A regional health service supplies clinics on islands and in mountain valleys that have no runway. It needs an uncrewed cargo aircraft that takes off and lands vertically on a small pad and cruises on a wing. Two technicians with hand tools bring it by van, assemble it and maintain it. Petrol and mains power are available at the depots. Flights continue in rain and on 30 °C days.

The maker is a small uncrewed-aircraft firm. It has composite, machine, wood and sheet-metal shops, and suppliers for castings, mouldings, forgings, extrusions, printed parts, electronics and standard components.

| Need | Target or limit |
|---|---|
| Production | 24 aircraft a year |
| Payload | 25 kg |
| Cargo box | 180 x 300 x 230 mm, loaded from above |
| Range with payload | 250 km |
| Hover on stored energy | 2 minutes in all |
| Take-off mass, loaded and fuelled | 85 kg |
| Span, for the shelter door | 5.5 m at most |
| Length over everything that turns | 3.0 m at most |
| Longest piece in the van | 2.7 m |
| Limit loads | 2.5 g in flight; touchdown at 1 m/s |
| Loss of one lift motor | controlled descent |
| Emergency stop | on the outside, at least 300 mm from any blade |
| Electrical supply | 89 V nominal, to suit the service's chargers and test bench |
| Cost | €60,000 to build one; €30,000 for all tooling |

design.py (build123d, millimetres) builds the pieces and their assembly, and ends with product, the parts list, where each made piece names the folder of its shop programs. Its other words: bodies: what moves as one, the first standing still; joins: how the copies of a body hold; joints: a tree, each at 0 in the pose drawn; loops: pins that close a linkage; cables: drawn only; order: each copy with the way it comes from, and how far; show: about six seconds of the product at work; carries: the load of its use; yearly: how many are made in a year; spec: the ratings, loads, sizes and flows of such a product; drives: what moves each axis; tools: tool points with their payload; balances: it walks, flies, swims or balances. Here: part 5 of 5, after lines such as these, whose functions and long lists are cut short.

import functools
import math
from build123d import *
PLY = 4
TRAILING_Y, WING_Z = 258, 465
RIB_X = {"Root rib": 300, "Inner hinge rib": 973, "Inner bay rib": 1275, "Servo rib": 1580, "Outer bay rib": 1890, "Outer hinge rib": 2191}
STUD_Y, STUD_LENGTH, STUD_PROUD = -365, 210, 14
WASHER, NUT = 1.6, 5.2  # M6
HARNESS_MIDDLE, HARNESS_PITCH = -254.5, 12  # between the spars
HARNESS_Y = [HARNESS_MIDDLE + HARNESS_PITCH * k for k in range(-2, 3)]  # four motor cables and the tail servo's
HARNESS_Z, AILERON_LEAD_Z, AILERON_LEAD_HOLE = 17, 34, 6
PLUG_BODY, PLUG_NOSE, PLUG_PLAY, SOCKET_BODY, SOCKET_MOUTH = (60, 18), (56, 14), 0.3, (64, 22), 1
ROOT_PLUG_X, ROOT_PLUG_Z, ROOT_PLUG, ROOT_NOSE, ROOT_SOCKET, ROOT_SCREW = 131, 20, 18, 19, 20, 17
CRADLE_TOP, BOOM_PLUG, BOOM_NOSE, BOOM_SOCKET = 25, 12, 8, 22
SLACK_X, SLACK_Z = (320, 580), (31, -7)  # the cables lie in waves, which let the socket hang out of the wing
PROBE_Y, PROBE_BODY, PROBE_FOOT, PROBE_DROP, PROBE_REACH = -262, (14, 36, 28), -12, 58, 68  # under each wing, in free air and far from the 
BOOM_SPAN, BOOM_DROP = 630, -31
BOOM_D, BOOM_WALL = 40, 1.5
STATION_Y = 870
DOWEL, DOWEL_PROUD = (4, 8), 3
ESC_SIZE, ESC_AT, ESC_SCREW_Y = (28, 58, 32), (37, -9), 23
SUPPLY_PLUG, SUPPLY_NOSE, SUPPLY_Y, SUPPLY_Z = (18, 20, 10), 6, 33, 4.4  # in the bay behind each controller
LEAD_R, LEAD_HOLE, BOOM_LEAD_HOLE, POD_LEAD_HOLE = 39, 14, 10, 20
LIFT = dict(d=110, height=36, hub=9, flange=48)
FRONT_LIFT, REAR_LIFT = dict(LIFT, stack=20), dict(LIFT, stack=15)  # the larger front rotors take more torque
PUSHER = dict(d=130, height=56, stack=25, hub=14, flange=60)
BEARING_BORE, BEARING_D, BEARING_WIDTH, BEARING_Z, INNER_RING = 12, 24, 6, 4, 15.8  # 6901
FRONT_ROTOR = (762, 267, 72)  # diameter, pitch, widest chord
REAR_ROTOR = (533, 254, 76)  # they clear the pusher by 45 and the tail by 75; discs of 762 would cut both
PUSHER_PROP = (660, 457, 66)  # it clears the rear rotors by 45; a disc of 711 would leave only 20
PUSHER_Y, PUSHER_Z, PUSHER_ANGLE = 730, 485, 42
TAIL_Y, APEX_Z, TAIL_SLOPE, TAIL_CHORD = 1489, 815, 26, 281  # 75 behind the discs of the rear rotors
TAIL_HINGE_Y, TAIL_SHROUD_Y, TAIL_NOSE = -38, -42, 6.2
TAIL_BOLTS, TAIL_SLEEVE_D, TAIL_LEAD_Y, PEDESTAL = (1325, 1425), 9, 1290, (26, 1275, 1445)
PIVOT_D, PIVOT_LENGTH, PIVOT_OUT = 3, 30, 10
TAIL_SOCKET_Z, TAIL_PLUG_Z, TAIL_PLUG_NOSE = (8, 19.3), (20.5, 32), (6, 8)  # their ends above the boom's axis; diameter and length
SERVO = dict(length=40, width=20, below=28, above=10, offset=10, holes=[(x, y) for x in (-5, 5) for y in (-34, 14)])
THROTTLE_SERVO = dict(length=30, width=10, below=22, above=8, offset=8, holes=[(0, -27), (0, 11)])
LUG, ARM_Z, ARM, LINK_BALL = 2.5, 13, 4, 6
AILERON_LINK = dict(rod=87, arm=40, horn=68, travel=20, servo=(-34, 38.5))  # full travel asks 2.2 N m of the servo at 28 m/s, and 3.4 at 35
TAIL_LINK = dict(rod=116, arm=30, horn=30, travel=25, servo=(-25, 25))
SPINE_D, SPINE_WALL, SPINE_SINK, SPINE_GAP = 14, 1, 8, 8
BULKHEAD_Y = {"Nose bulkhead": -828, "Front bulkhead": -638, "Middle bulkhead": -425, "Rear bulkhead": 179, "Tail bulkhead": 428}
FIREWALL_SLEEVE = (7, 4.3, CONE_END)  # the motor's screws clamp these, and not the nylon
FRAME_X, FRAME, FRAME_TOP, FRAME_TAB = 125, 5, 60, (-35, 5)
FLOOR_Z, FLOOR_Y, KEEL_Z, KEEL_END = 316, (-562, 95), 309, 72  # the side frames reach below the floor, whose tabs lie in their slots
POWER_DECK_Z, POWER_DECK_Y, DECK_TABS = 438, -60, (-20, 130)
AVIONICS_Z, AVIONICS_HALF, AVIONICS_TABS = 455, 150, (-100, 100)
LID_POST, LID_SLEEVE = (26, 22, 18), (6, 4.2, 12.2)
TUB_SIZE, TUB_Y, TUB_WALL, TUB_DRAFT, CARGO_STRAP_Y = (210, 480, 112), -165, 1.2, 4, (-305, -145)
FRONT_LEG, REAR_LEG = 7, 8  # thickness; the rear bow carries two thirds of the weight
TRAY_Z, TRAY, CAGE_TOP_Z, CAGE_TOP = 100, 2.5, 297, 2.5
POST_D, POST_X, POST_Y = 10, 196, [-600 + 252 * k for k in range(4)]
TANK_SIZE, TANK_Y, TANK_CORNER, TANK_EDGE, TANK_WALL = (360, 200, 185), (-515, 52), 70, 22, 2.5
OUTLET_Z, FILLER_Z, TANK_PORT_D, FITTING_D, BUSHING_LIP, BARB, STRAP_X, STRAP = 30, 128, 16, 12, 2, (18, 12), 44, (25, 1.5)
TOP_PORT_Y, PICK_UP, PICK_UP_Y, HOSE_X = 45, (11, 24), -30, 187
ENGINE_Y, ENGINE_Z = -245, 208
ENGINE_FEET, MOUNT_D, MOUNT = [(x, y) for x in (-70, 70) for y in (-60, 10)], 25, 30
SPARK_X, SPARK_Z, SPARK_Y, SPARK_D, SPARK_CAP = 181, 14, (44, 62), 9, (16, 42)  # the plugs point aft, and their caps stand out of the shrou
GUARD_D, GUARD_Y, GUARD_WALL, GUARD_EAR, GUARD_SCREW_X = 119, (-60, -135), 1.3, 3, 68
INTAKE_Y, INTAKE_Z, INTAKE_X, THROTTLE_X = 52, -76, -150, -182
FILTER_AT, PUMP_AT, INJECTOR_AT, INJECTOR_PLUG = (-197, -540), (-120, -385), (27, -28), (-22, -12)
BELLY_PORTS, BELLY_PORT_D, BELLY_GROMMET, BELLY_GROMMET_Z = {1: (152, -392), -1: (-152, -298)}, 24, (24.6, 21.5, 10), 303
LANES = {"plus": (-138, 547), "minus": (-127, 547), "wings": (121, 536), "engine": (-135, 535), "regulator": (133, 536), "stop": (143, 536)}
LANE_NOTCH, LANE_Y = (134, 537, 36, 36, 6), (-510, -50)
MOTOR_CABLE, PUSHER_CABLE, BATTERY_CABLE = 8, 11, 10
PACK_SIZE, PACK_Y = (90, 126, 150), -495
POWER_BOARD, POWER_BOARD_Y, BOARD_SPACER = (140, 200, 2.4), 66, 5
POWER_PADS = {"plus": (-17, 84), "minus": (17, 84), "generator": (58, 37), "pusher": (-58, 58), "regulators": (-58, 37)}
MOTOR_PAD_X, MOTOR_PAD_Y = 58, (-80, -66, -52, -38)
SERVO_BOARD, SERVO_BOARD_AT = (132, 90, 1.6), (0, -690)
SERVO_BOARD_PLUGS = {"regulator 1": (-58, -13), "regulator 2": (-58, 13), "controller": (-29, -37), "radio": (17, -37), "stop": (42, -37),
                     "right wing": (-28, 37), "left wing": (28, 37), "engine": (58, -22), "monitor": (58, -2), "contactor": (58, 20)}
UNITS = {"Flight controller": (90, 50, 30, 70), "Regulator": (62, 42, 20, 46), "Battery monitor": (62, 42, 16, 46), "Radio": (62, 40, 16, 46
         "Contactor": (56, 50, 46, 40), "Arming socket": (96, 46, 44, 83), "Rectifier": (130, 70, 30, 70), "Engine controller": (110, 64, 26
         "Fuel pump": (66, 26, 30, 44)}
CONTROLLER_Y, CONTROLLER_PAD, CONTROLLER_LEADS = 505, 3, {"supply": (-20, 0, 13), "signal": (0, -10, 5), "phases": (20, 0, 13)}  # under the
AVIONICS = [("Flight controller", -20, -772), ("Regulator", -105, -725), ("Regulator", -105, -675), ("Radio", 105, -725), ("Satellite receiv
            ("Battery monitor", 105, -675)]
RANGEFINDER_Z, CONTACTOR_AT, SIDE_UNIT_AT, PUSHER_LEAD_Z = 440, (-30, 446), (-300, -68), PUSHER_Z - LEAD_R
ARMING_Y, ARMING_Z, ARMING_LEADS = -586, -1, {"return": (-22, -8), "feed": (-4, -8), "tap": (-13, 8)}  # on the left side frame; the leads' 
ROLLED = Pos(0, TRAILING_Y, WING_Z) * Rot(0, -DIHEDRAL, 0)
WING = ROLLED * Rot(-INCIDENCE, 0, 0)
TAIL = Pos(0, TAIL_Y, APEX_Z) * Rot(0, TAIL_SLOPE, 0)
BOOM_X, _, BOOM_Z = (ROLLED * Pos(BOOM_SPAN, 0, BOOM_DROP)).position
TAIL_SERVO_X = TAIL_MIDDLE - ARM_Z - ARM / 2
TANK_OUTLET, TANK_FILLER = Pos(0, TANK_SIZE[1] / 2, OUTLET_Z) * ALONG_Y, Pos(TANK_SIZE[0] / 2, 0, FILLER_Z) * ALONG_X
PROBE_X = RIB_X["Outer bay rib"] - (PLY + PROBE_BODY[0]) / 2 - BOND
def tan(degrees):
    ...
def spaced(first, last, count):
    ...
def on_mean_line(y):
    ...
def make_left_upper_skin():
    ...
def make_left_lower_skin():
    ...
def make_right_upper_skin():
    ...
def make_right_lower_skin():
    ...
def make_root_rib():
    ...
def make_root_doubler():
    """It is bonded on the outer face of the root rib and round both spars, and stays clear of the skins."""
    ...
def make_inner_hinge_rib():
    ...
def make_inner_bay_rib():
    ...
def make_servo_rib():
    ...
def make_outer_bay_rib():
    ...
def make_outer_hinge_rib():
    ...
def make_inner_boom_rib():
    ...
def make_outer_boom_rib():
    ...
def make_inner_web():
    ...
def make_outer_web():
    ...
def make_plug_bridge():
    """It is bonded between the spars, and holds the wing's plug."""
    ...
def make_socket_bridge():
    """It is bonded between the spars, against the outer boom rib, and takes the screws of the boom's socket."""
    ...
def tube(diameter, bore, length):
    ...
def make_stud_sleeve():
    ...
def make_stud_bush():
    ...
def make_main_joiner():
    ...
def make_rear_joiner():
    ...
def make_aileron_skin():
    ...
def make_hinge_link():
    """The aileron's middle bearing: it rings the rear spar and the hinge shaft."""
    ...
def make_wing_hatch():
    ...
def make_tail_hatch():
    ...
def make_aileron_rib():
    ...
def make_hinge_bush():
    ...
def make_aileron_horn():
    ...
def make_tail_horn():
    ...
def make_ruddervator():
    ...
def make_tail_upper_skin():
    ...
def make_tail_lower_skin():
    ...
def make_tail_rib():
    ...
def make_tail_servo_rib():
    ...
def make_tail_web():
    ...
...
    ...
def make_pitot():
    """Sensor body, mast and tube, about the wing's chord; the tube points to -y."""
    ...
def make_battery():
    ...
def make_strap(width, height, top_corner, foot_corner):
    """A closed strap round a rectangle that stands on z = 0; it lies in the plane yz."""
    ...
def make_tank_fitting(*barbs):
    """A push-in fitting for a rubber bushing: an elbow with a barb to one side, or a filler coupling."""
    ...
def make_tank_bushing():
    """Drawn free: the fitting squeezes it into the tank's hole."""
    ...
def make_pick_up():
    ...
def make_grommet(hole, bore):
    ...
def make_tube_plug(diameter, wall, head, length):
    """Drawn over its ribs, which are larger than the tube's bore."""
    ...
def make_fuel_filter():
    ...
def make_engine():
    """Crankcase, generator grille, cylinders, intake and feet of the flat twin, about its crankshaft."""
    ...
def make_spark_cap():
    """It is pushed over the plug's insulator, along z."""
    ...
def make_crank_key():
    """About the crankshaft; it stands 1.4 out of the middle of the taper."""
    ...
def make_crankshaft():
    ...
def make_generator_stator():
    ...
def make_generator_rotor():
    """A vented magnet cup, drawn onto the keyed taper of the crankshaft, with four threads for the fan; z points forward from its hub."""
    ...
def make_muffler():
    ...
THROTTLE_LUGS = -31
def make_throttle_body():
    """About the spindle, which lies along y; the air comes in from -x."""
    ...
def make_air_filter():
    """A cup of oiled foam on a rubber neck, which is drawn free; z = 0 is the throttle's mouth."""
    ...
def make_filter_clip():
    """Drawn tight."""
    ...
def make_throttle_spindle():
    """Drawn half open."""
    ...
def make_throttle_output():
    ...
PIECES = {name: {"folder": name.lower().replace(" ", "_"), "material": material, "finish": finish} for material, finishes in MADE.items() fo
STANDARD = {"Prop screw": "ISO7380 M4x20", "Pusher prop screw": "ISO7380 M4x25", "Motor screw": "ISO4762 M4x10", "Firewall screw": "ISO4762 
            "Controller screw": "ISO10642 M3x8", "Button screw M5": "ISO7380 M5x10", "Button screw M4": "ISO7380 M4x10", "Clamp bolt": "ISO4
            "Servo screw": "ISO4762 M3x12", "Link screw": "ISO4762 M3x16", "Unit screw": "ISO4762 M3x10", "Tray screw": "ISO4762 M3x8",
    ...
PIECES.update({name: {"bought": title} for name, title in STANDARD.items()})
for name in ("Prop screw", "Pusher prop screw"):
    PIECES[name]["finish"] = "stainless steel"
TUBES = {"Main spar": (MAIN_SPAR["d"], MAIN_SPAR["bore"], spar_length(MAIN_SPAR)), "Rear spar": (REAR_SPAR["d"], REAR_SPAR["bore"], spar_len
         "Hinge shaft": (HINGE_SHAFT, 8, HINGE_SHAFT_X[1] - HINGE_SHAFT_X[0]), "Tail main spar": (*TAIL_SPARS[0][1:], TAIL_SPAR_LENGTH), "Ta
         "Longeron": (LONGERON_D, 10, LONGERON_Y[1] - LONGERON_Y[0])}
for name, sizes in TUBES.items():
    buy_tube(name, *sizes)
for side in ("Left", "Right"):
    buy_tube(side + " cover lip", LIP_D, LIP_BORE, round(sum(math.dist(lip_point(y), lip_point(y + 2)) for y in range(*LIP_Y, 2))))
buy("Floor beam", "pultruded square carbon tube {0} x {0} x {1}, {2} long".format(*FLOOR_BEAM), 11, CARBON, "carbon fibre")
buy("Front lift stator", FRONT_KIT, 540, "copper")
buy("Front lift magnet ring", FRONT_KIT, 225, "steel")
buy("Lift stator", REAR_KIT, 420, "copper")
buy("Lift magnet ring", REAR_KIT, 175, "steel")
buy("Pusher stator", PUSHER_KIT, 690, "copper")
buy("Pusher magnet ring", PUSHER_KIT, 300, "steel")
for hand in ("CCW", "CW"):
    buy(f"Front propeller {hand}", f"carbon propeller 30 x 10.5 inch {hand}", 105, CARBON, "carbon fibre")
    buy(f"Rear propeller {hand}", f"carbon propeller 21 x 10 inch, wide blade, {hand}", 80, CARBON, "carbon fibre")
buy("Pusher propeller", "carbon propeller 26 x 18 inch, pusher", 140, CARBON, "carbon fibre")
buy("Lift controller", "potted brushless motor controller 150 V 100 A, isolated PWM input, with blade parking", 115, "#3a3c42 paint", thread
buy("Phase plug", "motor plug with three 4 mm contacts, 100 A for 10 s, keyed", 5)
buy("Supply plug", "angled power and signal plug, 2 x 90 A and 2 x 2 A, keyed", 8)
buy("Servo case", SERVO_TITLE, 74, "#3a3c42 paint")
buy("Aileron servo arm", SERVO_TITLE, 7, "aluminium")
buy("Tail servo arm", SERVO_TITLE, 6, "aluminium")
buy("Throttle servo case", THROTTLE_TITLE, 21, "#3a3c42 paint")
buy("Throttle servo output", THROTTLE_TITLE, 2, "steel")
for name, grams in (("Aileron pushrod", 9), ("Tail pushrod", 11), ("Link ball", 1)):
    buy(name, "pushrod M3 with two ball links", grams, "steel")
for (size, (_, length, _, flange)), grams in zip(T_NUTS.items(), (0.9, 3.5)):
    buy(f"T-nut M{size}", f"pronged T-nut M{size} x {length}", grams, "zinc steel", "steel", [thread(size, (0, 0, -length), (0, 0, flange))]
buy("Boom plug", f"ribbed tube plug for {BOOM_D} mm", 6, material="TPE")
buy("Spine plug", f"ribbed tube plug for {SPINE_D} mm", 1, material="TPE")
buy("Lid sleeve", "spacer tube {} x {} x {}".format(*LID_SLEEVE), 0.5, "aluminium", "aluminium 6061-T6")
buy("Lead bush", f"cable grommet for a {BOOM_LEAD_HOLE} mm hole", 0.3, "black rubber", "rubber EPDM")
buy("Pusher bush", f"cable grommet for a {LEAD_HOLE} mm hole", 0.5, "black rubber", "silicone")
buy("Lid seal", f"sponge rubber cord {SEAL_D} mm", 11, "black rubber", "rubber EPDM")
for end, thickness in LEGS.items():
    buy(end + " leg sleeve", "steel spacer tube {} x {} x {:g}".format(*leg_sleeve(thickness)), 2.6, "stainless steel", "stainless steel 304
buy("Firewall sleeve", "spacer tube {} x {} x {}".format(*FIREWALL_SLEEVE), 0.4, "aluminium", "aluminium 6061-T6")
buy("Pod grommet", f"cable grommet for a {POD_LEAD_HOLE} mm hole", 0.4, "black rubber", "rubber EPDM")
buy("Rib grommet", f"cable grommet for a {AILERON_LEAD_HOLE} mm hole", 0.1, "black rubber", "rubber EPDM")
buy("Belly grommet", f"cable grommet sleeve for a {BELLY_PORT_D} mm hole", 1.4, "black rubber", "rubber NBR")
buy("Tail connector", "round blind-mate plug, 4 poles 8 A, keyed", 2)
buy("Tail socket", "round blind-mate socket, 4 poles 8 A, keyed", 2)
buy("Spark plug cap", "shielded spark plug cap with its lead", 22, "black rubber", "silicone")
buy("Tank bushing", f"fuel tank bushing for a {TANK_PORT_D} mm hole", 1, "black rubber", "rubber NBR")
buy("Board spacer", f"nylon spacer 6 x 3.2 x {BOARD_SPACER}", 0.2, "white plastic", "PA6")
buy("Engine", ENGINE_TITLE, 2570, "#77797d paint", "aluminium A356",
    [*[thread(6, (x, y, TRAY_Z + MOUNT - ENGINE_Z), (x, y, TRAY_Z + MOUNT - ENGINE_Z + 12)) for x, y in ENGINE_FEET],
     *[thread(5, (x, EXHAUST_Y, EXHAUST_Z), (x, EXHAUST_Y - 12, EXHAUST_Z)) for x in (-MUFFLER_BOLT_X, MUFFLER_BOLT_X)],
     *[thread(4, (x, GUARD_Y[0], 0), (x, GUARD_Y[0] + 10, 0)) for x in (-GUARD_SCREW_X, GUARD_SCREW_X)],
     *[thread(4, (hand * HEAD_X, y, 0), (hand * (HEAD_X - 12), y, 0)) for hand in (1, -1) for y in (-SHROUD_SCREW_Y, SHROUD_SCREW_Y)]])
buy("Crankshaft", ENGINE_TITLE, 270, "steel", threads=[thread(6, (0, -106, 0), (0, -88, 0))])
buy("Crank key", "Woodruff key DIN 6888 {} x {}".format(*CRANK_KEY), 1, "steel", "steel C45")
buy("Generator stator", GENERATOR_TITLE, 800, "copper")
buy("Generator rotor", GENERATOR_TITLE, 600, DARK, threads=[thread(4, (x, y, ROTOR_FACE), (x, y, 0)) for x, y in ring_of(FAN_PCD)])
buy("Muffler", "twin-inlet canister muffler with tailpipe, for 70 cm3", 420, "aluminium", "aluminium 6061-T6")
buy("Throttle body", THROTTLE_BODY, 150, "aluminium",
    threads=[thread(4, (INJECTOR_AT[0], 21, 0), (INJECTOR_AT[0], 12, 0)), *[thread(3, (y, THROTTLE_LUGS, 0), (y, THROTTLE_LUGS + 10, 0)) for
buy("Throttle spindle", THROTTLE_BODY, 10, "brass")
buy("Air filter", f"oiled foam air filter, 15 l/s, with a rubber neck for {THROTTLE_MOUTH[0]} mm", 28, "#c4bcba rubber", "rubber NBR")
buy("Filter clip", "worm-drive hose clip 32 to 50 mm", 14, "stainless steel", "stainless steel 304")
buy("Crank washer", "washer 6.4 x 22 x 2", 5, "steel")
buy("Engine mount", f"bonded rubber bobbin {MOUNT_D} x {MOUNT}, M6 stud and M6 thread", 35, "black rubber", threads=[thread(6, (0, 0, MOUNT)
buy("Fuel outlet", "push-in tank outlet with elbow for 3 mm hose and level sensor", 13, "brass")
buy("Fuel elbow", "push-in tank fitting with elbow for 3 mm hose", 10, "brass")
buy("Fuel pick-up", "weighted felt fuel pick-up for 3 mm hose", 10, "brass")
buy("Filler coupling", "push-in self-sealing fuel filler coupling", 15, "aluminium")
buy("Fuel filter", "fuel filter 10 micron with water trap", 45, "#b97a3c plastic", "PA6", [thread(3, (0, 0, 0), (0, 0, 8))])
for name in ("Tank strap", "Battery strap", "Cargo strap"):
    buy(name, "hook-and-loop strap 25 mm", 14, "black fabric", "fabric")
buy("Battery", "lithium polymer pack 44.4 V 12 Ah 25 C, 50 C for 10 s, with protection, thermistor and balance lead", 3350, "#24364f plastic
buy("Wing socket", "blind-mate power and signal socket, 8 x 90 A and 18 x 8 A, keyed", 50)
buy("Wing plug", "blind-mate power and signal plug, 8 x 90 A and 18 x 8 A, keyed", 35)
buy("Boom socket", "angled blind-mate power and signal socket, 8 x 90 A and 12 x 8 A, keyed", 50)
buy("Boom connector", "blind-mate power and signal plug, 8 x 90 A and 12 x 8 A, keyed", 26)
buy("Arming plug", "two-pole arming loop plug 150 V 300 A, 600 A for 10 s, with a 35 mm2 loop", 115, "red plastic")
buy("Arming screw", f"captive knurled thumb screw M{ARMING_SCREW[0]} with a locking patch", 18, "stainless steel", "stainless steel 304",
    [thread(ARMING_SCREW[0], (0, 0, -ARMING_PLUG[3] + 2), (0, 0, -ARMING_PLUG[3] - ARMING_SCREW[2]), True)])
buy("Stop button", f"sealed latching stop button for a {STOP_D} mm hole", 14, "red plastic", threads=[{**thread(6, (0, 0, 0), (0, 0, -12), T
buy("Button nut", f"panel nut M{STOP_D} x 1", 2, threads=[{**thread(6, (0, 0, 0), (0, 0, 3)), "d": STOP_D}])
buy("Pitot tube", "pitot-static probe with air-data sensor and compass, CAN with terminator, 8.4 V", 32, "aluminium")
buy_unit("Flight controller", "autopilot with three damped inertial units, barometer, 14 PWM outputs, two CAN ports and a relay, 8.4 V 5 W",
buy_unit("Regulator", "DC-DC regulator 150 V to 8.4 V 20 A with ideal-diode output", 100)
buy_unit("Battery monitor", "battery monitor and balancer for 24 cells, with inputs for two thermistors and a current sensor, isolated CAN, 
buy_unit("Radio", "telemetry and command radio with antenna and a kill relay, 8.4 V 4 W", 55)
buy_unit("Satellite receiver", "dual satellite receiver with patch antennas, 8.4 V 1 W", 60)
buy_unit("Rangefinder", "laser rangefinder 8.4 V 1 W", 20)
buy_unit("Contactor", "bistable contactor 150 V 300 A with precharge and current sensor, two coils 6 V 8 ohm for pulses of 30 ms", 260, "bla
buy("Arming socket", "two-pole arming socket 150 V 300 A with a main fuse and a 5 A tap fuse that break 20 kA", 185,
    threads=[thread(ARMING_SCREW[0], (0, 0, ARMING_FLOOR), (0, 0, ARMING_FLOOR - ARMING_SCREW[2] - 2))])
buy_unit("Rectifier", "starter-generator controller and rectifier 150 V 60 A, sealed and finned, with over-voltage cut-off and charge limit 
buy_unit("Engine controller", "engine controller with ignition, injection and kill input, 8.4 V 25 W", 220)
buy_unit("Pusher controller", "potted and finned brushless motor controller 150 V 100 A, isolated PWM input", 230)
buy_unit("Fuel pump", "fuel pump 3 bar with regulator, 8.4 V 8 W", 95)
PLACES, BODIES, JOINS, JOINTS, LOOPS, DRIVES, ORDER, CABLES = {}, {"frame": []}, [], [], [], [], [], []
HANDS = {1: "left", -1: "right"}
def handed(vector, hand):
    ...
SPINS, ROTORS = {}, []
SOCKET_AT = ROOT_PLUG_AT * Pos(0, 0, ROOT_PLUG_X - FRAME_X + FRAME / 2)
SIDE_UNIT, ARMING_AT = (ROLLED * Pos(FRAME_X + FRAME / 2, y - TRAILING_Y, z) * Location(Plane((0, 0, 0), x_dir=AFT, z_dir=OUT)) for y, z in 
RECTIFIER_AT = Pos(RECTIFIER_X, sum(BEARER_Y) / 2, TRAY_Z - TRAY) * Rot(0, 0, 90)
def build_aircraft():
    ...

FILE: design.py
# ================================================================ cables and hoses
def cable(diameter, corners, finish="black rubber", hand=1):
    """A cable along straight runs between corners, which it rounds at a little over three diameters."""
    corners, radius = [Vector(corner) for corner in corners], 3.05 * diameter
    ways = [(b - a).normalized() for a, b in zip(corners, corners[1:])]
    points = [(corners[0], ways[0])]
    for corner, before, after in zip(corners[1:], ways, ways[1:]):
        lead = max(radius * tan(before.get_angle(after) / 2), diameter)
        points += [(corner - before * lead, before), (corner + after * lead, after)]
    points.append((corners[-1], ways[-1]))
    points = [point for point, following in zip(points, points[1:]) if (point[0] - following[0]).length > 0.5] + points[-1:]
    CABLES.append({"d": diameter, "finish": finish, "through": [["frame", handed(at, hand), handed(way, hand)] for at, way in points]})


def arch(diameter, start, end, top, finish="black rubber", via=(), hand=1):
    """Up from its start, level through the places in plan that `via` lists, and down to its end."""
    cable(diameter, [start, *[(x, y, top) for x, y, *_ in (start, *via, end)], end], finish, hand)


def point(place, *at):
    return tuple((place * Pos(*at)).position)


def lay_wing_harness(hand):
    """From the root plug between the spars to the boom's socket and the aileron servo; from the boom's plug to the lift controllers and the tail's socket; and on to the tail servo."""
    grey, root_x, socket_x = "grey rubber", ROOT_PLUG_X + ROOT_PLUG, BOOM_SPAN - SOCKET_BODY[1] / 2
    waves = [(x, SLACK_Z[k % 2]) for k, x in enumerate(spaced(*SLACK_X, 7)[1:-1])]
    for y, diameter, finish in zip(HARNESS_Y, [MOTOR_CABLE] * 4 + [4], ["black rubber"] * 4 + [grey]):
        cable(diameter, [point(ROLLED, x, y, z) for x, z in ((root_x, HARNESS_Z), (SLACK_X[0], HARNESS_Z), *waves, (SLACK_X[1], HARNESS_Z), (socket_x, HARNESS_Z))], finish, hand)
    along_boom = lambda y, station, dip, z: [(BOOM_X, TRAILING_Y + y, BOOM_Z + CRADLE_TOP), *[(BOOM_X, at, BOOM_Z + dip) for at in (TRAILING_Y + y, 0.4 * station)], (BOOM_X, 0.7 * station, BOOM_Z + z)]
    for y, station, lane in zip(HARNESS_Y, (-STATION_Y, -STATION_Y, STATION_Y, STATION_Y), (1, -1, -1, 1)):
        bay = [(BOOM_X + hand * lane * x, station + SUPPLY_Y, BOOM_Z + lane * SUPPLY_Z) for x in (0, ESC_AT[0] - SUPPLY_PLUG[0] / 2)]
        cable(MOTOR_CABLE, [*along_boom(y, station, (lane - 2) * SUPPLY_Z, lane * SUPPLY_Z), *bay], hand=hand)
    servo_y, z = TAIL_HINGE_Y - TAIL_LINK["rod"] - SERVO["offset"] - SERVO["length"] / 2, BOOM_Z - 6
    cable(4, [*along_boom(HARNESS_Y[4], STATION_Y, 4, 12), (BOOM_X, STATION_Y + 130, BOOM_Z + 12), (BOOM_X, STATION_Y + 230, z), (BOOM_X, TAIL_LEAD_Y, z), (BOOM_X, TAIL_LEAD_Y, BOOM_Z + TAIL_SOCKET_Z[0])], grey, hand)
    cable(4, [(BOOM_X, TAIL_LEAD_Y, BOOM_Z + TAIL_PLUG_Z[1]), (BOOM_X, TAIL_LEAD_Y, APEX_Z - BOOM_X * tan(TAIL_SLOPE)),
              point(TAIL, TAIL_SERVO_X - 20, TAIL_LEAD_Y - TAIL_Y - 4, 0), point(TAIL, TAIL_SERVO_X - 20, servo_y, 0)], grey, hand)
    run, servo_x = on_mean_line(HARNESS_MIDDLE), RIB_X["Servo rib"] + PLY / 2
    over_boom = [point(ROLLED, x, HARNESS_MIDDLE, z) for x, z in ((root_x, HARNESS_Z + 9), (root_x + 30, HARNESS_Z + 9), (root_x + 110, AILERON_LEAD_Z), (BOOM_SPAN + 90, AILERON_LEAD_Z))]
    cable(4, [*over_boom, point(WING, BOOM_SPAN + 250, *run), point(WING, servo_x - SERVO["below"], *run)], grey, hand)
    cable(3, [point(WING, x, *on_mean_line(PROBE_Y)) for x in (servo_x + SERVO["above"], PROBE_X - PROBE_BODY[0] / 2)], grey, hand)


def lane(name, hand=1):
    """The ends of a run past the hold, in plan, and its height."""
    x, z = LANES[name]
    return [(hand * x, y) for y in LANE_Y], z


def lay_power():
    board_z, pack_z, pack_y = POWER_DECK_Z + PLY + BOARD_SPACER + POWER_BOARD[2], FLOOR_Z + PLY + PACK_SIZE[2], PACK_Y - PACK_SIZE[1] / 2
    pad = lambda name: (POWER_PADS[name][0], POWER_BOARD_Y + POWER_PADS[name][1], board_z)
    red, (feed, back, tap) = "red rubber", (point(ARMING_AT, *ARMING_LEADS[name], 0) for name in ("feed", "return", "tap"))
    arch(BATTERY_CABLE, (-33, PACK_Y + 35, pack_z), (33, PACK_Y + 35, pack_z), pack_z + 33, red)
    cable(BATTERY_CABLE, [(PACK_SIZE[0] / 2, pack_y, feed[2]), (PACK_SIZE[0] / 2, *feed[1:]), feed], red)
    cable(BATTERY_CABLE, [back, (CONTACTOR_AT[0] + UNITS["Contactor"][0] / 2, *back[1:])], red)
    run, z = lane("plus")
    arch(BATTERY_CABLE, (CONTACTOR_AT[0] - 14, back[1] - 4, CONTACTOR_AT[1] + UNITS["Contactor"][1] / 2), pad("plus"), z, red, run)
    run, z = lane("minus")
    arch(BATTERY_CABLE, (-PACK_SIZE[0] / 2, PACK_Y - 45, pack_z), pad("minus"), z, via=[(run[0][0], run[0][1] + 20), (run[1][0], run[1][1] - 10)])
    for hand in HANDS:
        for y in MOTOR_PAD_Y:
            y, (x, _, z) = POWER_BOARD_Y + y, point(SOCKET_AT, 0, 0, ROOT_SOCKET)
            cable(MOTOR_CABLE, [(MOTOR_PAD_X, y, board_z), (MOTOR_PAD_X, y, z), (x, y, z)], hand=hand)
    supply, phases = ([point(controller_place(), *CONTROLLER_LEADS[name][:2], -rise) for rise in (0, 38)] for name in ("supply", "phases"))
    cable(PUSHER_CABLE, [pad("pusher"), (*pad("pusher")[:2], 520), (0, supply[1][1] - 4, 520), supply[0]])
    cable(PUSHER_CABLE, [*phases, (0, PUSHER_Y - 90, PUSHER_LEAD_Z), (0, PUSHER_Y + tower_top(PUSHER) - PUSHER["stack"] - 2.5, PUSHER_LEAD_Z)], "yellow rubber")
    (length, width, height, _), hub_y = UNITS["Rectifier"], ENGINE_Y + GUARD_Y[0] + 6.5
    inlet, outlet = point(RECTIFIER_AT, 0, width / 2, height - 6), point(RECTIFIER_AT, -length / 2, 18, height / 2)
    cable(PUSHER_CABLE, [(21, hub_y, ENGINE_Z - 15), (55, hub_y, ENGINE_Z - 40), (125, *inlet[1:]), inlet], "yellow rubber")
    (port_x, port_y), run_x, window_y, window_z = BELLY_PORTS[1], FRAME_X + 24, pad("generator")[1] - TRAILING_Y, 22
    over_pad, run = (*pad("generator")[:2], point(ROLLED, run_x, 0, window_z)[2] - 5), point(ROLLED, run_x, window_y, SIDE_UNIT_AT[1])
    cable(PUSHER_CABLE, [outlet, (outlet[0], port_y, outlet[2]), (port_x, port_y, 260), (port_x, port_y, run[2]), run, point(ROLLED, run_x, window_y, window_z), over_pad, pad("generator")])
    (_, x, first_y), (_, _, second_y), (_, width, height, _) = *AVIONICS[1:3], UNITS["Regulator"]
    (front, rear), z = lane("regulator")
    cable(5, [pad("regulators"), (*pad("regulators")[:2], z - 14), (60, 40, z - 14), (100, 0, z + 10), (*rear, z + 10), (rear[0], rear[1] - 80, z), (*front, z), (front[0], front[1] - 30, z + 8),
              (80, -590, z + 8), (x + 7, second_y, z + 8), (x + 7, second_y, AVIONICS_Z + PLY + height)])
    cable(4, [tap, (95, *tap[1:]), (95, tap[1], 514), (60, -650, 514), (x - 7, first_y - 5, 514), (x - 7, first_y - 5, AVIONICS_Z + PLY + height)], red)
    cable(5, [(x, second_y - width / 2, AVIONICS_Z + 14), (x, first_y + width / 2, AVIONICS_Z + 14)])

def lay_signals():
    deck, grey = AVIONICS_Z + PLY, "grey rubber"
    plug = lambda name: (SERVO_BOARD_AT[0] + SERVO_BOARD_PLUGS[name][0], SERVO_BOARD_AT[1] + SERVO_BOARD_PLUGS[name][1], deck + BOARD_SPACER + SERVO_BOARD[2])
    top = lambda k, x, y: (AVIONICS[k][1] + x, AVIONICS[k][2] + y, deck + UNITS[AVIONICS[k][0]][2])
    arch(6, top(1, 5, 13), plug("regulator 1"), 500)
    arch(6, top(2, 5, -13), plug("regulator 2"), 500)
    arch(6, plug("controller"), top(0, 8, -6), 508, grey)
    arch(4, plug("radio"), top(3, -14, -12), 496, grey, [(44, -746)])
    cable(3, [(AVIONICS[4][1] - UNITS["Satellite receiver"][0] / 2, AVIONICS[4][2], deck + 11), (AVIONICS[0][1] + UNITS["Flight controller"][0] / 2, AVIONICS[4][2], deck + 11)], grey)
    arch(4, (-6, BULKHEAD_Y["Nose bulkhead"] + PLY / 2 + 6, RANGEFINDER_Z + UNITS["Rangefinder"][1] / 2), top(0, 22, -14), 501, grey)
    contactor = lambda x, depth: (CONTACTOR_AT[0] + x, BULKHEAD_Y["Front bulkhead"] + depth, CONTACTOR_AT[1] + UNITS["Contactor"][1] / 2)
    arch(4, plug("contactor"), contactor(16, 16), 494, grey, [(plug("contactor")[0], -632)])
    arch(4, plug("monitor"), top(5, -22, -14), 494, grey)
    arch(3, top(5, -22, 14), contactor(16, 34), 487, grey, [(top(5, -22, 14)[0], -616)])
    for hand, x in zip(HANDS, (-4, -14)):  # each pack's balance and thermistor lead
        arch(5, top(5, x, 14), (hand * 24 + 44 * (hand > 0), PACK_Y - 48, FLOOR_Z + PLY + PACK_SIZE[2]), 500, "white rubber", [(top(5, x, 14)[0] - 12, -622)])
    (front, rear), z = lane("wings")
    for hand in HANDS:
        x, y, socket_z = point(SOCKET_AT, SOCKET_BODY[1] / 2, -20, ROOT_SOCKET - 8)
        arch(6, plug("left wing"), (x, y, socket_z), z, grey, [(plug("left wing")[0], -585), (front[0] - 14, -535), front, (rear[0], rear[1] - 20)], hand)
    x, y, z = point(SOCKET_AT, SOCKET_BODY[1] / 2, 20, ROOT_SOCKET - 8)
    controller = point(controller_place(), *CONTROLLER_LEADS["signal"][:2], 0)
    cable(3, [(-x, y, z), (-x, y, 532), (-58, 170, 532), (-58, 210, 532), (-62, 310, 460), (controller[0] - 14, 440, 450), (controller[0], controller[1] - 2, 450), controller], grey)
    (front, _), z = lane("engine")
    x, y, unit_z = point(SIDE_UNIT, 0, UNITS["Engine controller"][1] / 2, 13)
    cable(4, [plug("engine"), (*plug("engine")[:2], 524), (-75, -690, 524), (-80, -615, 524), (-105, -595, z + 1), (front[0], -565, z + 1), (*front, z), (front[0], -380, z), (-x, y, 490), (-x, y, unit_z)], grey)
    (front, rear), z = lane("stop")
    inside = [point(stop_place(), 0, 0, -depth) for depth in (42, 30)]
    cable(3, [plug("stop"), (*plug("stop")[:2], 504), (70, -690, 504), (70, -600, z - 8), (100, -570, z + 1), (front[0], -550, z + 1), (*front, z), (*rear, z), (rear[0] - 8, 0, z + 2), (56, 150, z), (58, 240, 515), *inside], grey)


def lay_engine_bay():
    """The engine controller's leads go down through one port in the belly. The front tank is vented and feeds the shut rear tank, which stays full until the front one is dry; from there the fuel runs through filter and pump to the injector."""
    # Ear clips hold the hoses on their barbs, and ties hold cables and hoses to the frame; they are left out
    (port_x, port_y), grey, hose = BELLY_PORTS[-1], "grey rubber", "#d8c860 plastic"
    start_z = point(SIDE_UNIT, 0, -UNITS["Engine controller"][1] / 2, 19)[2]
    drop = lambda x, y, level: [(port_x + x, port_y + y, start_z), (port_x + x, port_y + y, level)]
    throttle_y, throttle_z, pump_z, low = ENGINE_Y + INTAKE_Y, ENGINE_Z + INTAKE_Z, TRAY_Z + 20, TRAY_Z + 6
    servo_x, servo_y, injector_x = THROTTLE_X - THROTTLE_SERVO["offset"], throttle_y + THROTTLE_LUGS - LUG - THROTTLE_SERVO["below"], THROTTLE_X + INJECTOR_AT[0]
    front, rear, z = TANK_Y[0] + TANK_SIZE[1] / 2 + BARB[1], TANK_Y[1] - TANK_SIZE[1] / 2 - BARB[1], TRAY_Z + OUTLET_Z
    cable(5, [*drop(3, -5.5, 275), (0, ENGINE_Y - 25, 275), (0, ENGINE_Y - 25, ENGINE_Z + 42)])
    cap_y, cap_z = ENGINE_Y + SPARK_Y[0] + SPARK_CAP[1] - 5, ENGINE_Z + SPARK_Z + SPARK_CAP[0] / 2
    for hand, (x, y, level) in zip(HANDS, ((3, 0, 283), (-3, 6, 275))):
        cable(5, [*drop(x, y, level), (hand * SPARK_X, cap_y, level), (hand * SPARK_X, cap_y, cap_z)], "red rubber")
    cable(3, [*drop(-7, -2, 268), (-91, -279, 268), (-91, -279, throttle_z + 10), (servo_x, -279, throttle_z + 10), (servo_x, servo_y - 14, throttle_z), (servo_x, servo_y, throttle_z)], grey)
    plug_y, plug_z = throttle_y + INJECTOR_PLUG[0], throttle_z + INJECTOR_PLUG[1]
    cable(3, [*drop(-5, -6, 268), (-91, -286, 268), (-91, -286, low + 3), (injector_x, plug_y - 40, low + 3), (injector_x, plug_y, low + 3), (injector_x, plug_y, plug_z)], grey)
    cable(3, [*drop(-1.5, -8, 290), (PUMP_AT[0] - 10, PUMP_AT[1] - 7, 290), (PUMP_AT[0] - 10, PUMP_AT[1] - 7, TRAY_Z + UNITS["Fuel pump"][2])])
    cable(3, [*drop(2, 6, 290), (0, rear - 70, 290), (0, rear, 290), (0, rear, z + 5)], grey)
    x, y, end_z = point(RECTIFIER_AT, -UNITS["Rectifier"][0] / 2, -10, UNITS["Rectifier"][2] / 2)
    cable(3, [*drop(8, 2, 291), (POST_X + 10, port_y, 291), (POST_X + 10, y - 22, 270), (POST_X + 10, y - 22, 170), (x, y - 22, end_z), (x, y, end_z)], grey)

    for y, way in zip(TANK_Y, (1, -1)):
        floor_z = TRAY_Z + TANK_WALL + PICK_UP[0] / 2
        cable(5, [(0, y + way * at, height) for at, height in ((TANK_SIZE[1] / 2 - 8, z), (65, z), (20, floor_z), (PICK_UP_Y + PICK_UP[1], floor_z))], hose)
    vent_y, inlet_y, top = TANK_Y[0] + TOP_PORT_Y, TANK_Y[1] - TOP_PORT_Y, TRAY_Z + TANK_SIZE[2] + BARB[1]
    over_edge = lambda y: [(BARB[0], y, top), (HOSE_X - 40, y, top), (HOSE_X, y, top - 12)]
    cable(5, [*over_edge(vent_y), (HOSE_X, vent_y, z + 50), (HOSE_X - 12, vent_y + 40, z), (HOSE_X - 12, vent_y + 40, TRAY_Z - 10)], hose)
    cable(5, [*over_edge(inlet_y), (HOSE_X, inlet_y, low), (HOSE_X, front, low), (110, front, low), (60, front, z), (BARB[0], front, z)], hose)
    cable(5, [(BARB[0], rear, z), (60, rear, z), (110, rear, low + 7), (HOSE_X, rear, low + 7), (HOSE_X, PUMP_AT[1], low + 7), (-70, PUMP_AT[1], low + 7), (-70, front - 3, 150), (-100, front, 220),
              (FILTER_AT[0], front, 220), (*FILTER_AT, 220), (*FILTER_AT, TRAY_Z + 98)], hose)
    cable(5, [(FILTER_AT[0], FILTER_AT[1] + 14, pump_z), (FILTER_AT[0], PUMP_AT[1], pump_z), (PUMP_AT[0] - UNITS["Fuel pump"][0] / 2, PUMP_AT[1], pump_z)], hose)
    y, pump_x, pump_y = throttle_y + INJECTOR_AT[1], PUMP_AT[0] - 22, PUMP_AT[1] + UNITS["Fuel pump"][1] / 2
    cable(5, [(pump_x, pump_y, pump_z), (pump_x, pump_y + 40, pump_z), (injector_x, y - 40, throttle_z), (injector_x, y, throttle_z)], hose)


build_aircraft()
lay_power()
lay_signals()
lay_engine_bay()
for side in HANDS:
    lay_wing_harness(side)


def copies(name, piece):
    return [place * piece for place in PLACES[name]]


def screws(name):
    standard, size = STANDARD[name].split(" M")
    return copies(name, make_screw(standard, *map(int, size.split("x"))))


if __name__ == "__main__":
    assembly = Compound(children=[
        *copies("Left upper skin", make_left_upper_skin()),  # Left upper skin
        *copies("Left lower skin", make_left_lower_skin()),  # Left lower skin
        *copies("Right upper skin", make_right_upper_skin()),  # Right upper skin
        *copies("Right lower skin", make_right_lower_skin()),  # Right lower skin
        *copies("Aileron skin", make_aileron_skin()),  # Aileron skin
        *copies("Tail upper skin", make_tail_upper_skin()),  # Tail upper skin
        *copies("Tail lower skin", make_tail_lower_skin()),  # Tail lower skin
        *copies("Left side", make_left_side()),  # Left side
        *copies("Right side", make_right_side()),  # Right side
        *copies("Left cover", make_left_cover()),  # Left cover
        *copies("Right cover", make_right_cover()),  # Right cover
        *copies("Wing hatch", make_wing_hatch()),  # Wing hatch
        *copies("Tail hatch", make_tail_hatch()),  # Tail hatch
        *copies("Belly", make_belly()),  # Belly
        *copies("Cargo tub", make_cargo_tub()),  # Cargo tub
        *copies("Root rib", make_root_rib()),  # Root rib
        *copies("Inner hinge rib", make_inner_hinge_rib()),  # Inner hinge rib
        *copies("Inner bay rib", make_inner_bay_rib()),  # Inner bay rib
        *copies("Servo rib", make_servo_rib()),  # Servo rib
        *copies("Outer bay rib", make_outer_bay_rib()),  # Outer bay rib
        *copies("Outer hinge rib", make_outer_hinge_rib()),  # Outer hinge rib
        *copies("Tail rib", make_tail_rib()),  # Tail rib
        *copies("Tail servo rib", make_tail_servo_rib()),  # Tail servo rib
        *copies("Nose bulkhead", make_nose_bulkhead()),  # Nose bulkhead
        *copies("Front bulkhead", make_front_bulkhead()),  # Front bulkhead
        *copies("Middle bulkhead", make_middle_bulkhead()),  # Middle bulkhead
        *copies("Rear bulkhead", make_rear_bulkhead()),  # Rear bulkhead
        *copies("Tail bulkhead", make_tail_bulkhead()),  # Tail bulkhead
        *copies("Side frame", make_side_frame()),  # Side frame
        *copies("Floor", make_floor()),  # Floor
        *copies("Power deck", make_power_deck()),  # Power deck
        *copies("Avionics deck", make_avionics_deck()),  # Avionics deck
        *copies("Tip former", make_tip_former()),  # Tip former
        *copies("Nose former", make_nose_former()),  # Nose former
        *copies("Middle former", make_middle_former()),  # Middle former
        *copies("Rear former", make_rear_former()),  # Rear former
        *copies("Tail former", make_tail_former()),  # Tail former
        *copies("Aileron rib", make_aileron_rib()),  # Aileron rib
        *copies("Inner web", make_inner_web()),  # Inner web
        *copies("Outer web", make_outer_web()),  # Outer web
        *copies("Tail web", make_tail_web()),  # Tail web
        *copies("Tail apex", make_tail_apex()),  # Tail apex
        *copies("Left tail root", make_left_tail_root()),  # Left tail root
        *copies("Right tail root", make_right_tail_root()),  # Right tail root
        *copies("Pod plug", make_pod_plug()),  # Pod plug
        *copies("Aileron horn", make_aileron_horn()),  # Aileron horn
        *copies("Tail horn", make_tail_horn()),  # Tail horn
        *copies("Hinge link", make_hinge_link()),  # Hinge link
        *copies("Chin", make_chin()),  # Chin
        *copies("Rain baffle", make_rain_baffle()),  # Rain baffle
        *copies("Lid hook", make_lid_hook()),  # Lid hook
        *copies("Tail cone", make_tail_cone()),  # Tail cone
        *copies("Saddle washer", make_saddle_washer()),  # Saddle washer
        *copies("Generator guard", make_generator_guard()),  # Generator guard
        *copies("Cooling fan", make_cooling_fan()),  # Cooling fan
        *copies("Fan cover", make_fan_cover()),  # Fan cover
        *copies("Plug bridge", make_plug_bridge()),  # Plug bridge
        *copies("Socket bridge", make_socket_bridge()),  # Socket bridge
        *copies("Plug cradle", make_plug_cradle()),  # Plug cradle
        *copies("Nose lid post", make_nose_lid_post()),  # Nose lid post
        *copies("Front lid post", make_front_lid_post()),  # Front lid post
        *copies("Middle lid post", make_middle_lid_post()),  # Middle lid post
        *copies("Rear lid post", make_rear_lid_post()),  # Rear lid post
        *copies("Nose fairing", make_nose_fairing()),  # Nose fairing
        *copies("Left engine shroud", make_left_engine_shroud()),  # Left engine shroud
        *copies("Right engine shroud", make_right_engine_shroud()),  # Right engine shroud
        *copies("Shroud cap", make_shroud_cap()),  # Shroud cap
        *copies("Pod half", make_pod_half()),  # Pod half
        *copies("Propeller plate", make_propeller_plate()),  # Propeller plate
        *copies("Spine", make_spine()),  # Spine
        *copies("Engine bearer", make_engine_bearer()),  # Engine bearer
        *copies("Firewall plate", make_firewall_plate()),  # Firewall plate
        *copies("Stud sleeve", make_stud_sleeve()),  # Stud sleeve
        *copies("Stud bush", make_stud_bush()),  # Stud bush
        *copies("Lift base", make_lift_base()),  # Lift base
        *copies("Lift bell", make_lift_bell()),  # Lift bell
        *copies("Pusher base", make_pusher_base()),  # Pusher base
        *copies("Pusher bell", make_pusher_bell()),  # Pusher bell
        *copies("Cage post", make_cage_post()),  # Cage post
        *copies("Spacer", make_spacer()),  # Spacer
        *copies("Leg saddle", make_leg_saddle()),  # Leg saddle
        *copies("Leg cap", make_leg_cap()),  # Leg cap
        *copies("Boom saddle", make_boom_saddle()),  # Boom saddle
        *copies("Boom cap", make_boom_cap()),  # Boom cap
        *copies("Boom", make_boom()),  # Boom
        *copies("Cage tray", make_cage_tray()),  # Cage tray
        *copies("Cage top", make_cage_top()),  # Cage top
        *copies("Front leg bow", make_front_leg_bow()),  # Front leg bow
        *copies("Rear leg bow", make_rear_leg_bow()),  # Rear leg bow
        *copies("Main joiner", make_main_joiner()),  # Main joiner
        *copies("Rear joiner", make_rear_joiner()),  # Rear joiner
        *copies("Inner boom rib", make_inner_boom_rib()),  # Inner boom rib
        *copies("Outer boom rib", make_outer_boom_rib()),  # Outer boom rib
        *copies("Leg beam", make_leg_beam()),  # Leg beam
        *copies("Leg cheek", make_leg_cheek()),  # Leg cheek
        *copies("Root doubler", make_root_doubler()),  # Root doubler
        *copies("Lift shaft", make_lift_shaft()),  # Lift shaft
        *copies("Pusher shaft", make_pusher_shaft()),  # Pusher shaft
        *copies("Heat shield", make_heat_shield()),  # Heat shield
        *copies("Shaft washer", make_shaft_washer()),  # Shaft washer
        *copies("Ruddervator", make_ruddervator()),  # Ruddervator
        *copies("Hinge bush", make_hinge_bush()),  # Hinge bush
        *copies("Fuel tank", make_fuel_tank()),  # Fuel tank
        *copies("Power board", make_power_board()),  # Power board
        *copies("Servo board", make_servo_board()),  # Servo board
        *screws("Prop screw"),  # Prop screw
        *screws("Pusher prop screw"),  # Pusher prop screw
        *screws("Motor screw"),  # Motor screw
        *screws("Firewall screw"),  # Firewall screw
        *screws("Pod screw"),  # Pod screw
        *screws("Controller screw"),  # Controller screw
        *screws("Button screw M5"),  # Button screw M5
        *screws("Button screw M4"),  # Button screw M4
        *screws("Clamp bolt"),  # Clamp bolt
        *screws("Tail bolt"),  # Tail bolt
        *screws("Servo screw"),  # Servo screw
        *screws("Link screw"),  # Link screw
        *screws("Unit screw"),  # Unit screw
        *screws("Tray screw"),  # Tray screw
        *screws("Leg bolt"),  # Leg bolt
        *screws("Saddle screw"),  # Saddle screw
        *screws("Cage bolt"),  # Cage bolt
        *screws("Muffler bolt"),  # Muffler bolt
        *screws("Mount screw"),  # Mount screw
        *screws("Lid screw"),  # Lid screw
        *copies("Lock nut M3", make_nut(3)),  # Lock nut M3
        *copies("Lock nut M6", make_nut(6)),  # Lock nut M6
        *copies("Nut M6", make_nut(6, locking=False)),  # Nut M6
        *copies("Washer M6", tube(12, 6.4, WASHER)),  # Washer M6
        *copies("Insert M3", make_insert(3, 6)),  # Insert M3
        *copies("Insert M4", make_insert(4, 8)),  # Insert M4
        *copies("Insert M5", make_insert(5, 12)),  # Insert M5
        *copies("Pod dowel", make_pin(*DOWEL)),  # Pod dowel
        *copies("Pivot pin", make_pin(PIVOT_D, PIVOT_LENGTH)),  # Pivot pin
        *copies("Wing stud", make_round((0, 0), (3, 0), (3, 0.6 - STUD_LENGTH), (2.4, -STUD_LENGTH), (0, -STUD_LENGTH))),  # Wing stud
        *copies("Bearing inner ring", tube(INNER_RING, BEARING_BORE, BEARING_WIDTH)),  # Bearing inner ring
        *copies("Bearing outer ring", tube(BEARING_D, INNER_RING + 0.4, BEARING_WIDTH)),  # Bearing outer ring
        *copies("Main spar", tube(*TUBES["Main spar"])),  # Main spar
        *copies("Rear spar", tube(*TUBES["Rear spar"])),  # Rear spar
        *copies("Hinge shaft", tube(*TUBES["Hinge shaft"])),  # Hinge shaft
        *copies("Tail main spar", tube(*TUBES["Tail main spar"])),  # Tail main spar
        *copies("Tail rear spar", tube(*TUBES["Tail rear spar"])),  # Tail rear spar
        *copies("Longeron", tube(*TUBES["Longeron"])),  # Longeron
        *copies("Floor beam", make_floor_beam()),  # Floor beam
        *copies("Left cover lip", make_left_cover_lip()),  # Left cover lip
        *copies("Right cover lip", make_right_cover_lip()),  # Right cover lip
        *copies("Front lift stator", stator(FRONT_LIFT)),  # Front lift stator
        *copies("Front lift magnet ring", magnet_ring(FRONT_LIFT)),  # Front lift magnet ring
        *copies("Lift stator", stator(REAR_LIFT)),  # Lift stator
        *copies("Lift magnet ring", magnet_ring(REAR_LIFT)),  # Lift magnet ring
        *copies("Pusher stator", stator(PUSHER)),  # Pusher stator
        *copies("Pusher magnet ring", magnet_ring(PUSHER)),  # Pusher magnet ring
        *copies("Front propeller CCW", propeller(FRONT_ROTOR, LIFT["hub"], 1)),  # Front propeller CCW
        *copies("Rear propeller CCW", propeller(REAR_ROTOR, LIFT["hub"], 1)),  # Rear propeller CCW
        *copies("Front propeller CW", propeller(FRONT_ROTOR, LIFT["hub"], -1)),  # Front propeller CW
        *copies("Rear propeller CW", propeller(REAR_ROTOR, LIFT["hub"], -1)),  # Rear propeller CW
        *copies("Pusher propeller", propeller(PUSHER_PROP, PUSHER["hub"], 1)),  # Pusher propeller
        *copies("Lift controller", make_lift_controller()),  # Lift controller
        *copies("Phase plug", make_phase_plug()),  # Phase plug
        *copies("Supply plug", make_supply_plug()),  # Supply plug
        *copies("Servo case", make_servo_case(SERVO)),  # Servo case
        *copies("Aileron servo arm", make_servo_arm(AILERON_LINK["arm"])),  # Aileron servo arm
        *copies("Tail servo arm", make_servo_arm(TAIL_LINK["arm"])),  # Tail servo arm
        *copies("Throttle servo case", make_servo_case(THROTTLE_SERVO)),  # Throttle servo case
        *copies("Throttle servo output", make_throttle_output()),  # Throttle servo output
        *copies("Aileron pushrod", make_pushrod(AILERON_LINK)),  # Aileron pushrod
        *copies("Tail pushrod", make_pushrod(TAIL_LINK)),  # Tail pushrod
        *copies("Link ball", make_link_ball()),  # Link ball
        *copies("T-nut M3", make_t_nut(3)),  # T-nut M3
        *copies("T-nut M6", make_t_nut(6)),  # T-nut M6
        *copies("Boom plug", make_tube_plug(BOOM_D, BOOM_WALL, 3, 12)),  # Boom plug
        *copies("Spine plug", make_tube_plug(SPINE_D, SPINE_WALL, 2, 8)),  # Spine plug
        *copies("Lid sleeve", tube(*LID_SLEEVE)),  # Lid sleeve
        *copies("Lead bush", make_grommet(BOOM_LEAD_HOLE, MOTOR_CABLE + 0.6)),  # Lead bush
        *copies("Pusher bush", make_grommet(LEAD_HOLE, PUSHER_CABLE + 0.4)),  # Pusher bush
        *copies("Lid seal", make_lid_seal()),  # Lid seal
        *copies("Front leg sleeve", tube(*leg_sleeve(FRONT_LEG))),  # Front leg sleeve
        *copies("Rear leg sleeve", tube(*leg_sleeve(REAR_LEG))),  # Rear leg sleeve
        *copies("Firewall sleeve", tube(*FIREWALL_SLEEVE)),  # Firewall sleeve
        *copies("Pod grommet", make_grommet(POD_LEAD_HOLE, POD_LEAD_HOLE - 1.6)),  # Pod grommet
        *copies("Rib grommet", make_grommet(AILERON_LEAD_HOLE, 4.4)),  # Rib grommet
        *copies("Belly grommet", tube(*BELLY_GROMMET)),  # Belly grommet
        *copies("Tail connector", make_tail_plug()),  # Tail connector
        *copies("Tail socket", make_tail_socket()),  # Tail socket
        *copies("Spark plug cap", make_spark_cap()),  # Spark plug cap
        *copies("Tank bushing", make_tank_bushing()),  # Tank bushing
        *copies("Board spacer", tube(6, 3.2, BOARD_SPACER)),  # Board spacer
        *copies("Engine", make_engine()),  # Engine
        *copies("Crankshaft", make_crankshaft()),  # Crankshaft
        *copies("Crank key", make_crank_key()),  # Crank key
        *copies("Generator stator", make_generator_stator()),  # Generator stator
        *copies("Generator rotor", make_generator_rotor()),  # Generator rotor
        *copies("Muffler", make_muffler()),  # Muffler
        *copies("Throttle body", make_throttle_body()),  # Throttle body
        *copies("Throttle spindle", make_throttle_spindle()),  # Throttle spindle
        *copies("Air filter", make_air_filter()),  # Air filter
        *copies("Filter clip", make_filter_clip()),  # Filter clip
        *copies("Crank washer", tube(22, 6.4, 2)),  # Crank washer
        *copies("Engine mount", make_round((3, 0), (MOUNT_D / 2, 0), (MOUNT_D / 2, MOUNT), (3, MOUNT), (3, MOUNT + 10), (0, MOUNT + 10), (0, 10), (3, 10))),  # Engine mount
        *copies("Fuel outlet", make_tank_fitting(1)),  # Fuel outlet
        *copies("Fuel elbow", make_tank_fitting(1)),  # Fuel elbow
        *copies("Fuel pick-up", make_pick_up()),  # Fuel pick-up
        *copies("Filler coupling", make_tank_fitting()),  # Filler coupling
        *copies("Fuel filter", make_fuel_filter()),  # Fuel filter
        *copies("Tank strap", make_strap(TANK_SIZE[1], TANK_SIZE[2] + TRAY, TANK_EDGE, 0.5)),  # Tank strap
        *copies("Battery strap", make_strap(2 * PACK_SIZE[0], PACK_SIZE[2] + PLY, 4, 0.1)),  # Battery strap
        *copies("Cargo strap", make_strap(TUB_RIM, TUB_SIZE[2] + PLY, 0.1, 0.1)),  # Cargo strap
        *copies("Battery", make_battery()),  # Battery
        *copies("Wing socket", make_wing_socket()),  # Wing socket
        *copies("Wing plug", make_plug(ROOT_PLUG, ROOT_NOSE)),  # Wing plug
        *copies("Boom socket", make_boom_socket()),  # Boom socket
        *copies("Boom connector", make_plug(BOOM_PLUG, BOOM_NOSE)),  # Boom connector
        *copies("Arming plug", make_arming_plug()),  # Arming plug
        *copies("Arming screw", make_arming_screw()),  # Arming screw
        *copies("Stop button", make_stop_button()),  # Stop button
        *copies("Button nut", make_button_nut()),  # Button nut
        *copies("Pitot tube", make_pitot()),  # Pitot tube
        *copies("Flight controller", make_unit("Flight controller")),  # Flight controller
        *copies("Regulator", make_unit("Regulator")),  # Regulator
        *copies("Battery monitor", make_unit("Battery monitor")),  # Battery monitor
        *copies("Radio", make_unit("Radio")),  # Radio
        *copies("Satellite receiver", make_unit("Satellite receiver")),  # Satellite receiver
        *copies("Rangefinder", make_unit("Rangefinder")),  # Rangefinder
        *copies("Contactor", make_unit("Contactor")),  # Contactor
        *copies("Arming socket", make_unit("Arming socket")),  # Arming socket
        *copies("Rectifier", make_unit("Rectifier")),  # Rectifier
        *copies("Engine controller", make_unit("Engine controller")),  # Engine controller
        *copies("Pusher controller", make_unit("Pusher controller")),  # Pusher controller
        *copies("Fuel pump", make_unit("Fuel pump")),  # Fuel pump
    ])


def flight(turns, pusher, roll=0, pitch=0, throttle=0):
    surfaces = {"left aileron servo": roll, "right aileron servo": -roll, "left ruddervator servo": pitch, "right ruddervator servo": pitch}
    return {**{joint: 360 * turns * way for joint, way in SPINS.items()}, "pusher": -360 * pusher, "crankshaft": 360 * (turns + pusher), "throttle": throttle, **surfaces}


def refuelling(y, way):
    """Petrol from a tank's filler coupling to the barb of its outlet."""
    tank = Pos(0, y, TRAY_Z) * Rot(0, 0, 90 - 90 * way)
    return {"of": "petrol", "bar": 0.1, "in": list(point(tank * TANK_FILLER, 0, 0, BARB[1])), "out": list(point(tank * TANK_OUTLET, way * (BARB[0] - 2), 0, BARB[1])), "bore": 2.5}


product = {
    "name": "Hybrid VTOL cargo aircraft",
    "yearly": 24,

    "pieces": PIECES,
    "bodies": BODIES,
    "joins": JOINS,
    "joints": JOINTS,
    "loops": LOOPS,
    "drives": DRIVES,
    "tools": [{"on": "Cargo tub-1", "at": [0, TUB_Y, FLOOR_Z + PLY + TUB_SIZE[2] / 2], "payload_kg": 25}],
    "balances": True,
    "carries": [{"on": ["Cargo tub-1"], "newtons": 245}],
    # Propulsion bus, 89 V: two 44.4 V packs in series (300 A, twice that for 10 s) through the arming plug and the contactor, and the rectifier (60 A), to the power board.
    #   The rectifier holds the packs at 98 V at most and cuts off at 102 V; the board clamps from 111 V, and all that hangs on the bus is rated 150 V.
    #   Hover takes 270 A, full thrust (1.6 times the weight) 540 A for 10 s, and cruise 40 A.
    #   Eight 70 A fuses feed the lift controllers through the wing and boom plugs (34 A in hover, 80 A for 10 s), an 80 A fuse the pusher controller, a 5 A fuse the second regulator.
    #   All are sand-filled and break 20 kA at 150 V; the packs drive 2.6 kA into a short.
    #   Wire is thin-walled aircraft wire for 200 C: 10 AWG to the lift controllers and motors, 8 AWG to pusher and generator, 35 mm2 from the packs.
    #   The first regulator is fed ahead of the contactor, from the arming socket's 5 A tap, so the avionics wake first and close the contactor; both share one return.
    #   Each controller drives its own sensorless motor through a three-phase lead, and brakes it electrically while the bus is under 102 V.
    # Charge: the battery monitor reads and balances all 24 cells, and reads both thermistors and the contactor's current sensor. It tells the autopilot the charge that is left,
    #   and limits the rectifier to 12 A into the packs, and to none above 45 C or 4.1 V in any cell. If it falls silent, the rectifier holds 89 V.
    # Avionics rail, 8.4 V 40 A: two regulators of 20 A with ideal-diode outputs meet on the servo board. Through a fuse each it feeds the flight controller (with receiver and rangefinder),
    #   the radio, the battery monitor, each of the four surface servos (8 A; the pitot tubes with their compasses hang on the aileron servos),
    #   and the engine controller (both spark plugs, injector, crank sensor, throttle servo, fuel pump, level sensor).
    # Commands: each of the nine motor controllers and four servos has a PWM line of its own, on a pair inside its cable, so one short costs one drive. The radio has a serial line.
    #   Two CAN lines at 250 kbit/s carry data only, each terminated at both ends: monitor, autopilot, engine controller and rectifier; and left pitot, autopilot and right pitot.
    # Stop: the contactor is bistable, so a lost radio, fuse or plug leaves it shut. The stop button, the radio's kill relay or the autopilot's relay drives the KILL line, which needs 10 mA for 0.1 s.
    #   That opens the contactor, bars its closing, cuts the ignition and tells the autopilot, while the avionics stay live. A timer gives each coil one pulse of 33 ms.
    #   A second after the rail fails, the stored charge opens the contactor, so the arming plug always goes in without load. That plug isolates the packs by hand, and its screw locks it.
    "cables": CABLES,
    "order": ORDER,
    "show": [
        {"move": flight(3, 0, throttle=35), "seconds": 1.6, "steady": True},
        {"move": flight(5, 2, pitch=22, throttle=35), "seconds": 1.2, "steady": True},
        {"move": flight(5, 4, roll=32, throttle=-20), "seconds": 1.0, "steady": True},
        {"move": flight(5, 6, roll=-32, pitch=-22, throttle=-20), "seconds": 1.0, "steady": True},
        {"move": flight(8, 7), "seconds": 1.4, "steady": True},
    ],
    # 85 kg at take-off, less 25 kg of payload and 11 kg of fuel.
    "spec": {"size": [5000, None, None], "grams": 49000, "volts": 89, "loads": [{"on": "Cargo tub-1", "newtons": 613, "way": [0, 0, -1]}],  # the payload at 2.5 g
             "flows": [refuelling(y, way) for y, way in zip(TANK_Y, (1, -1))]},
}
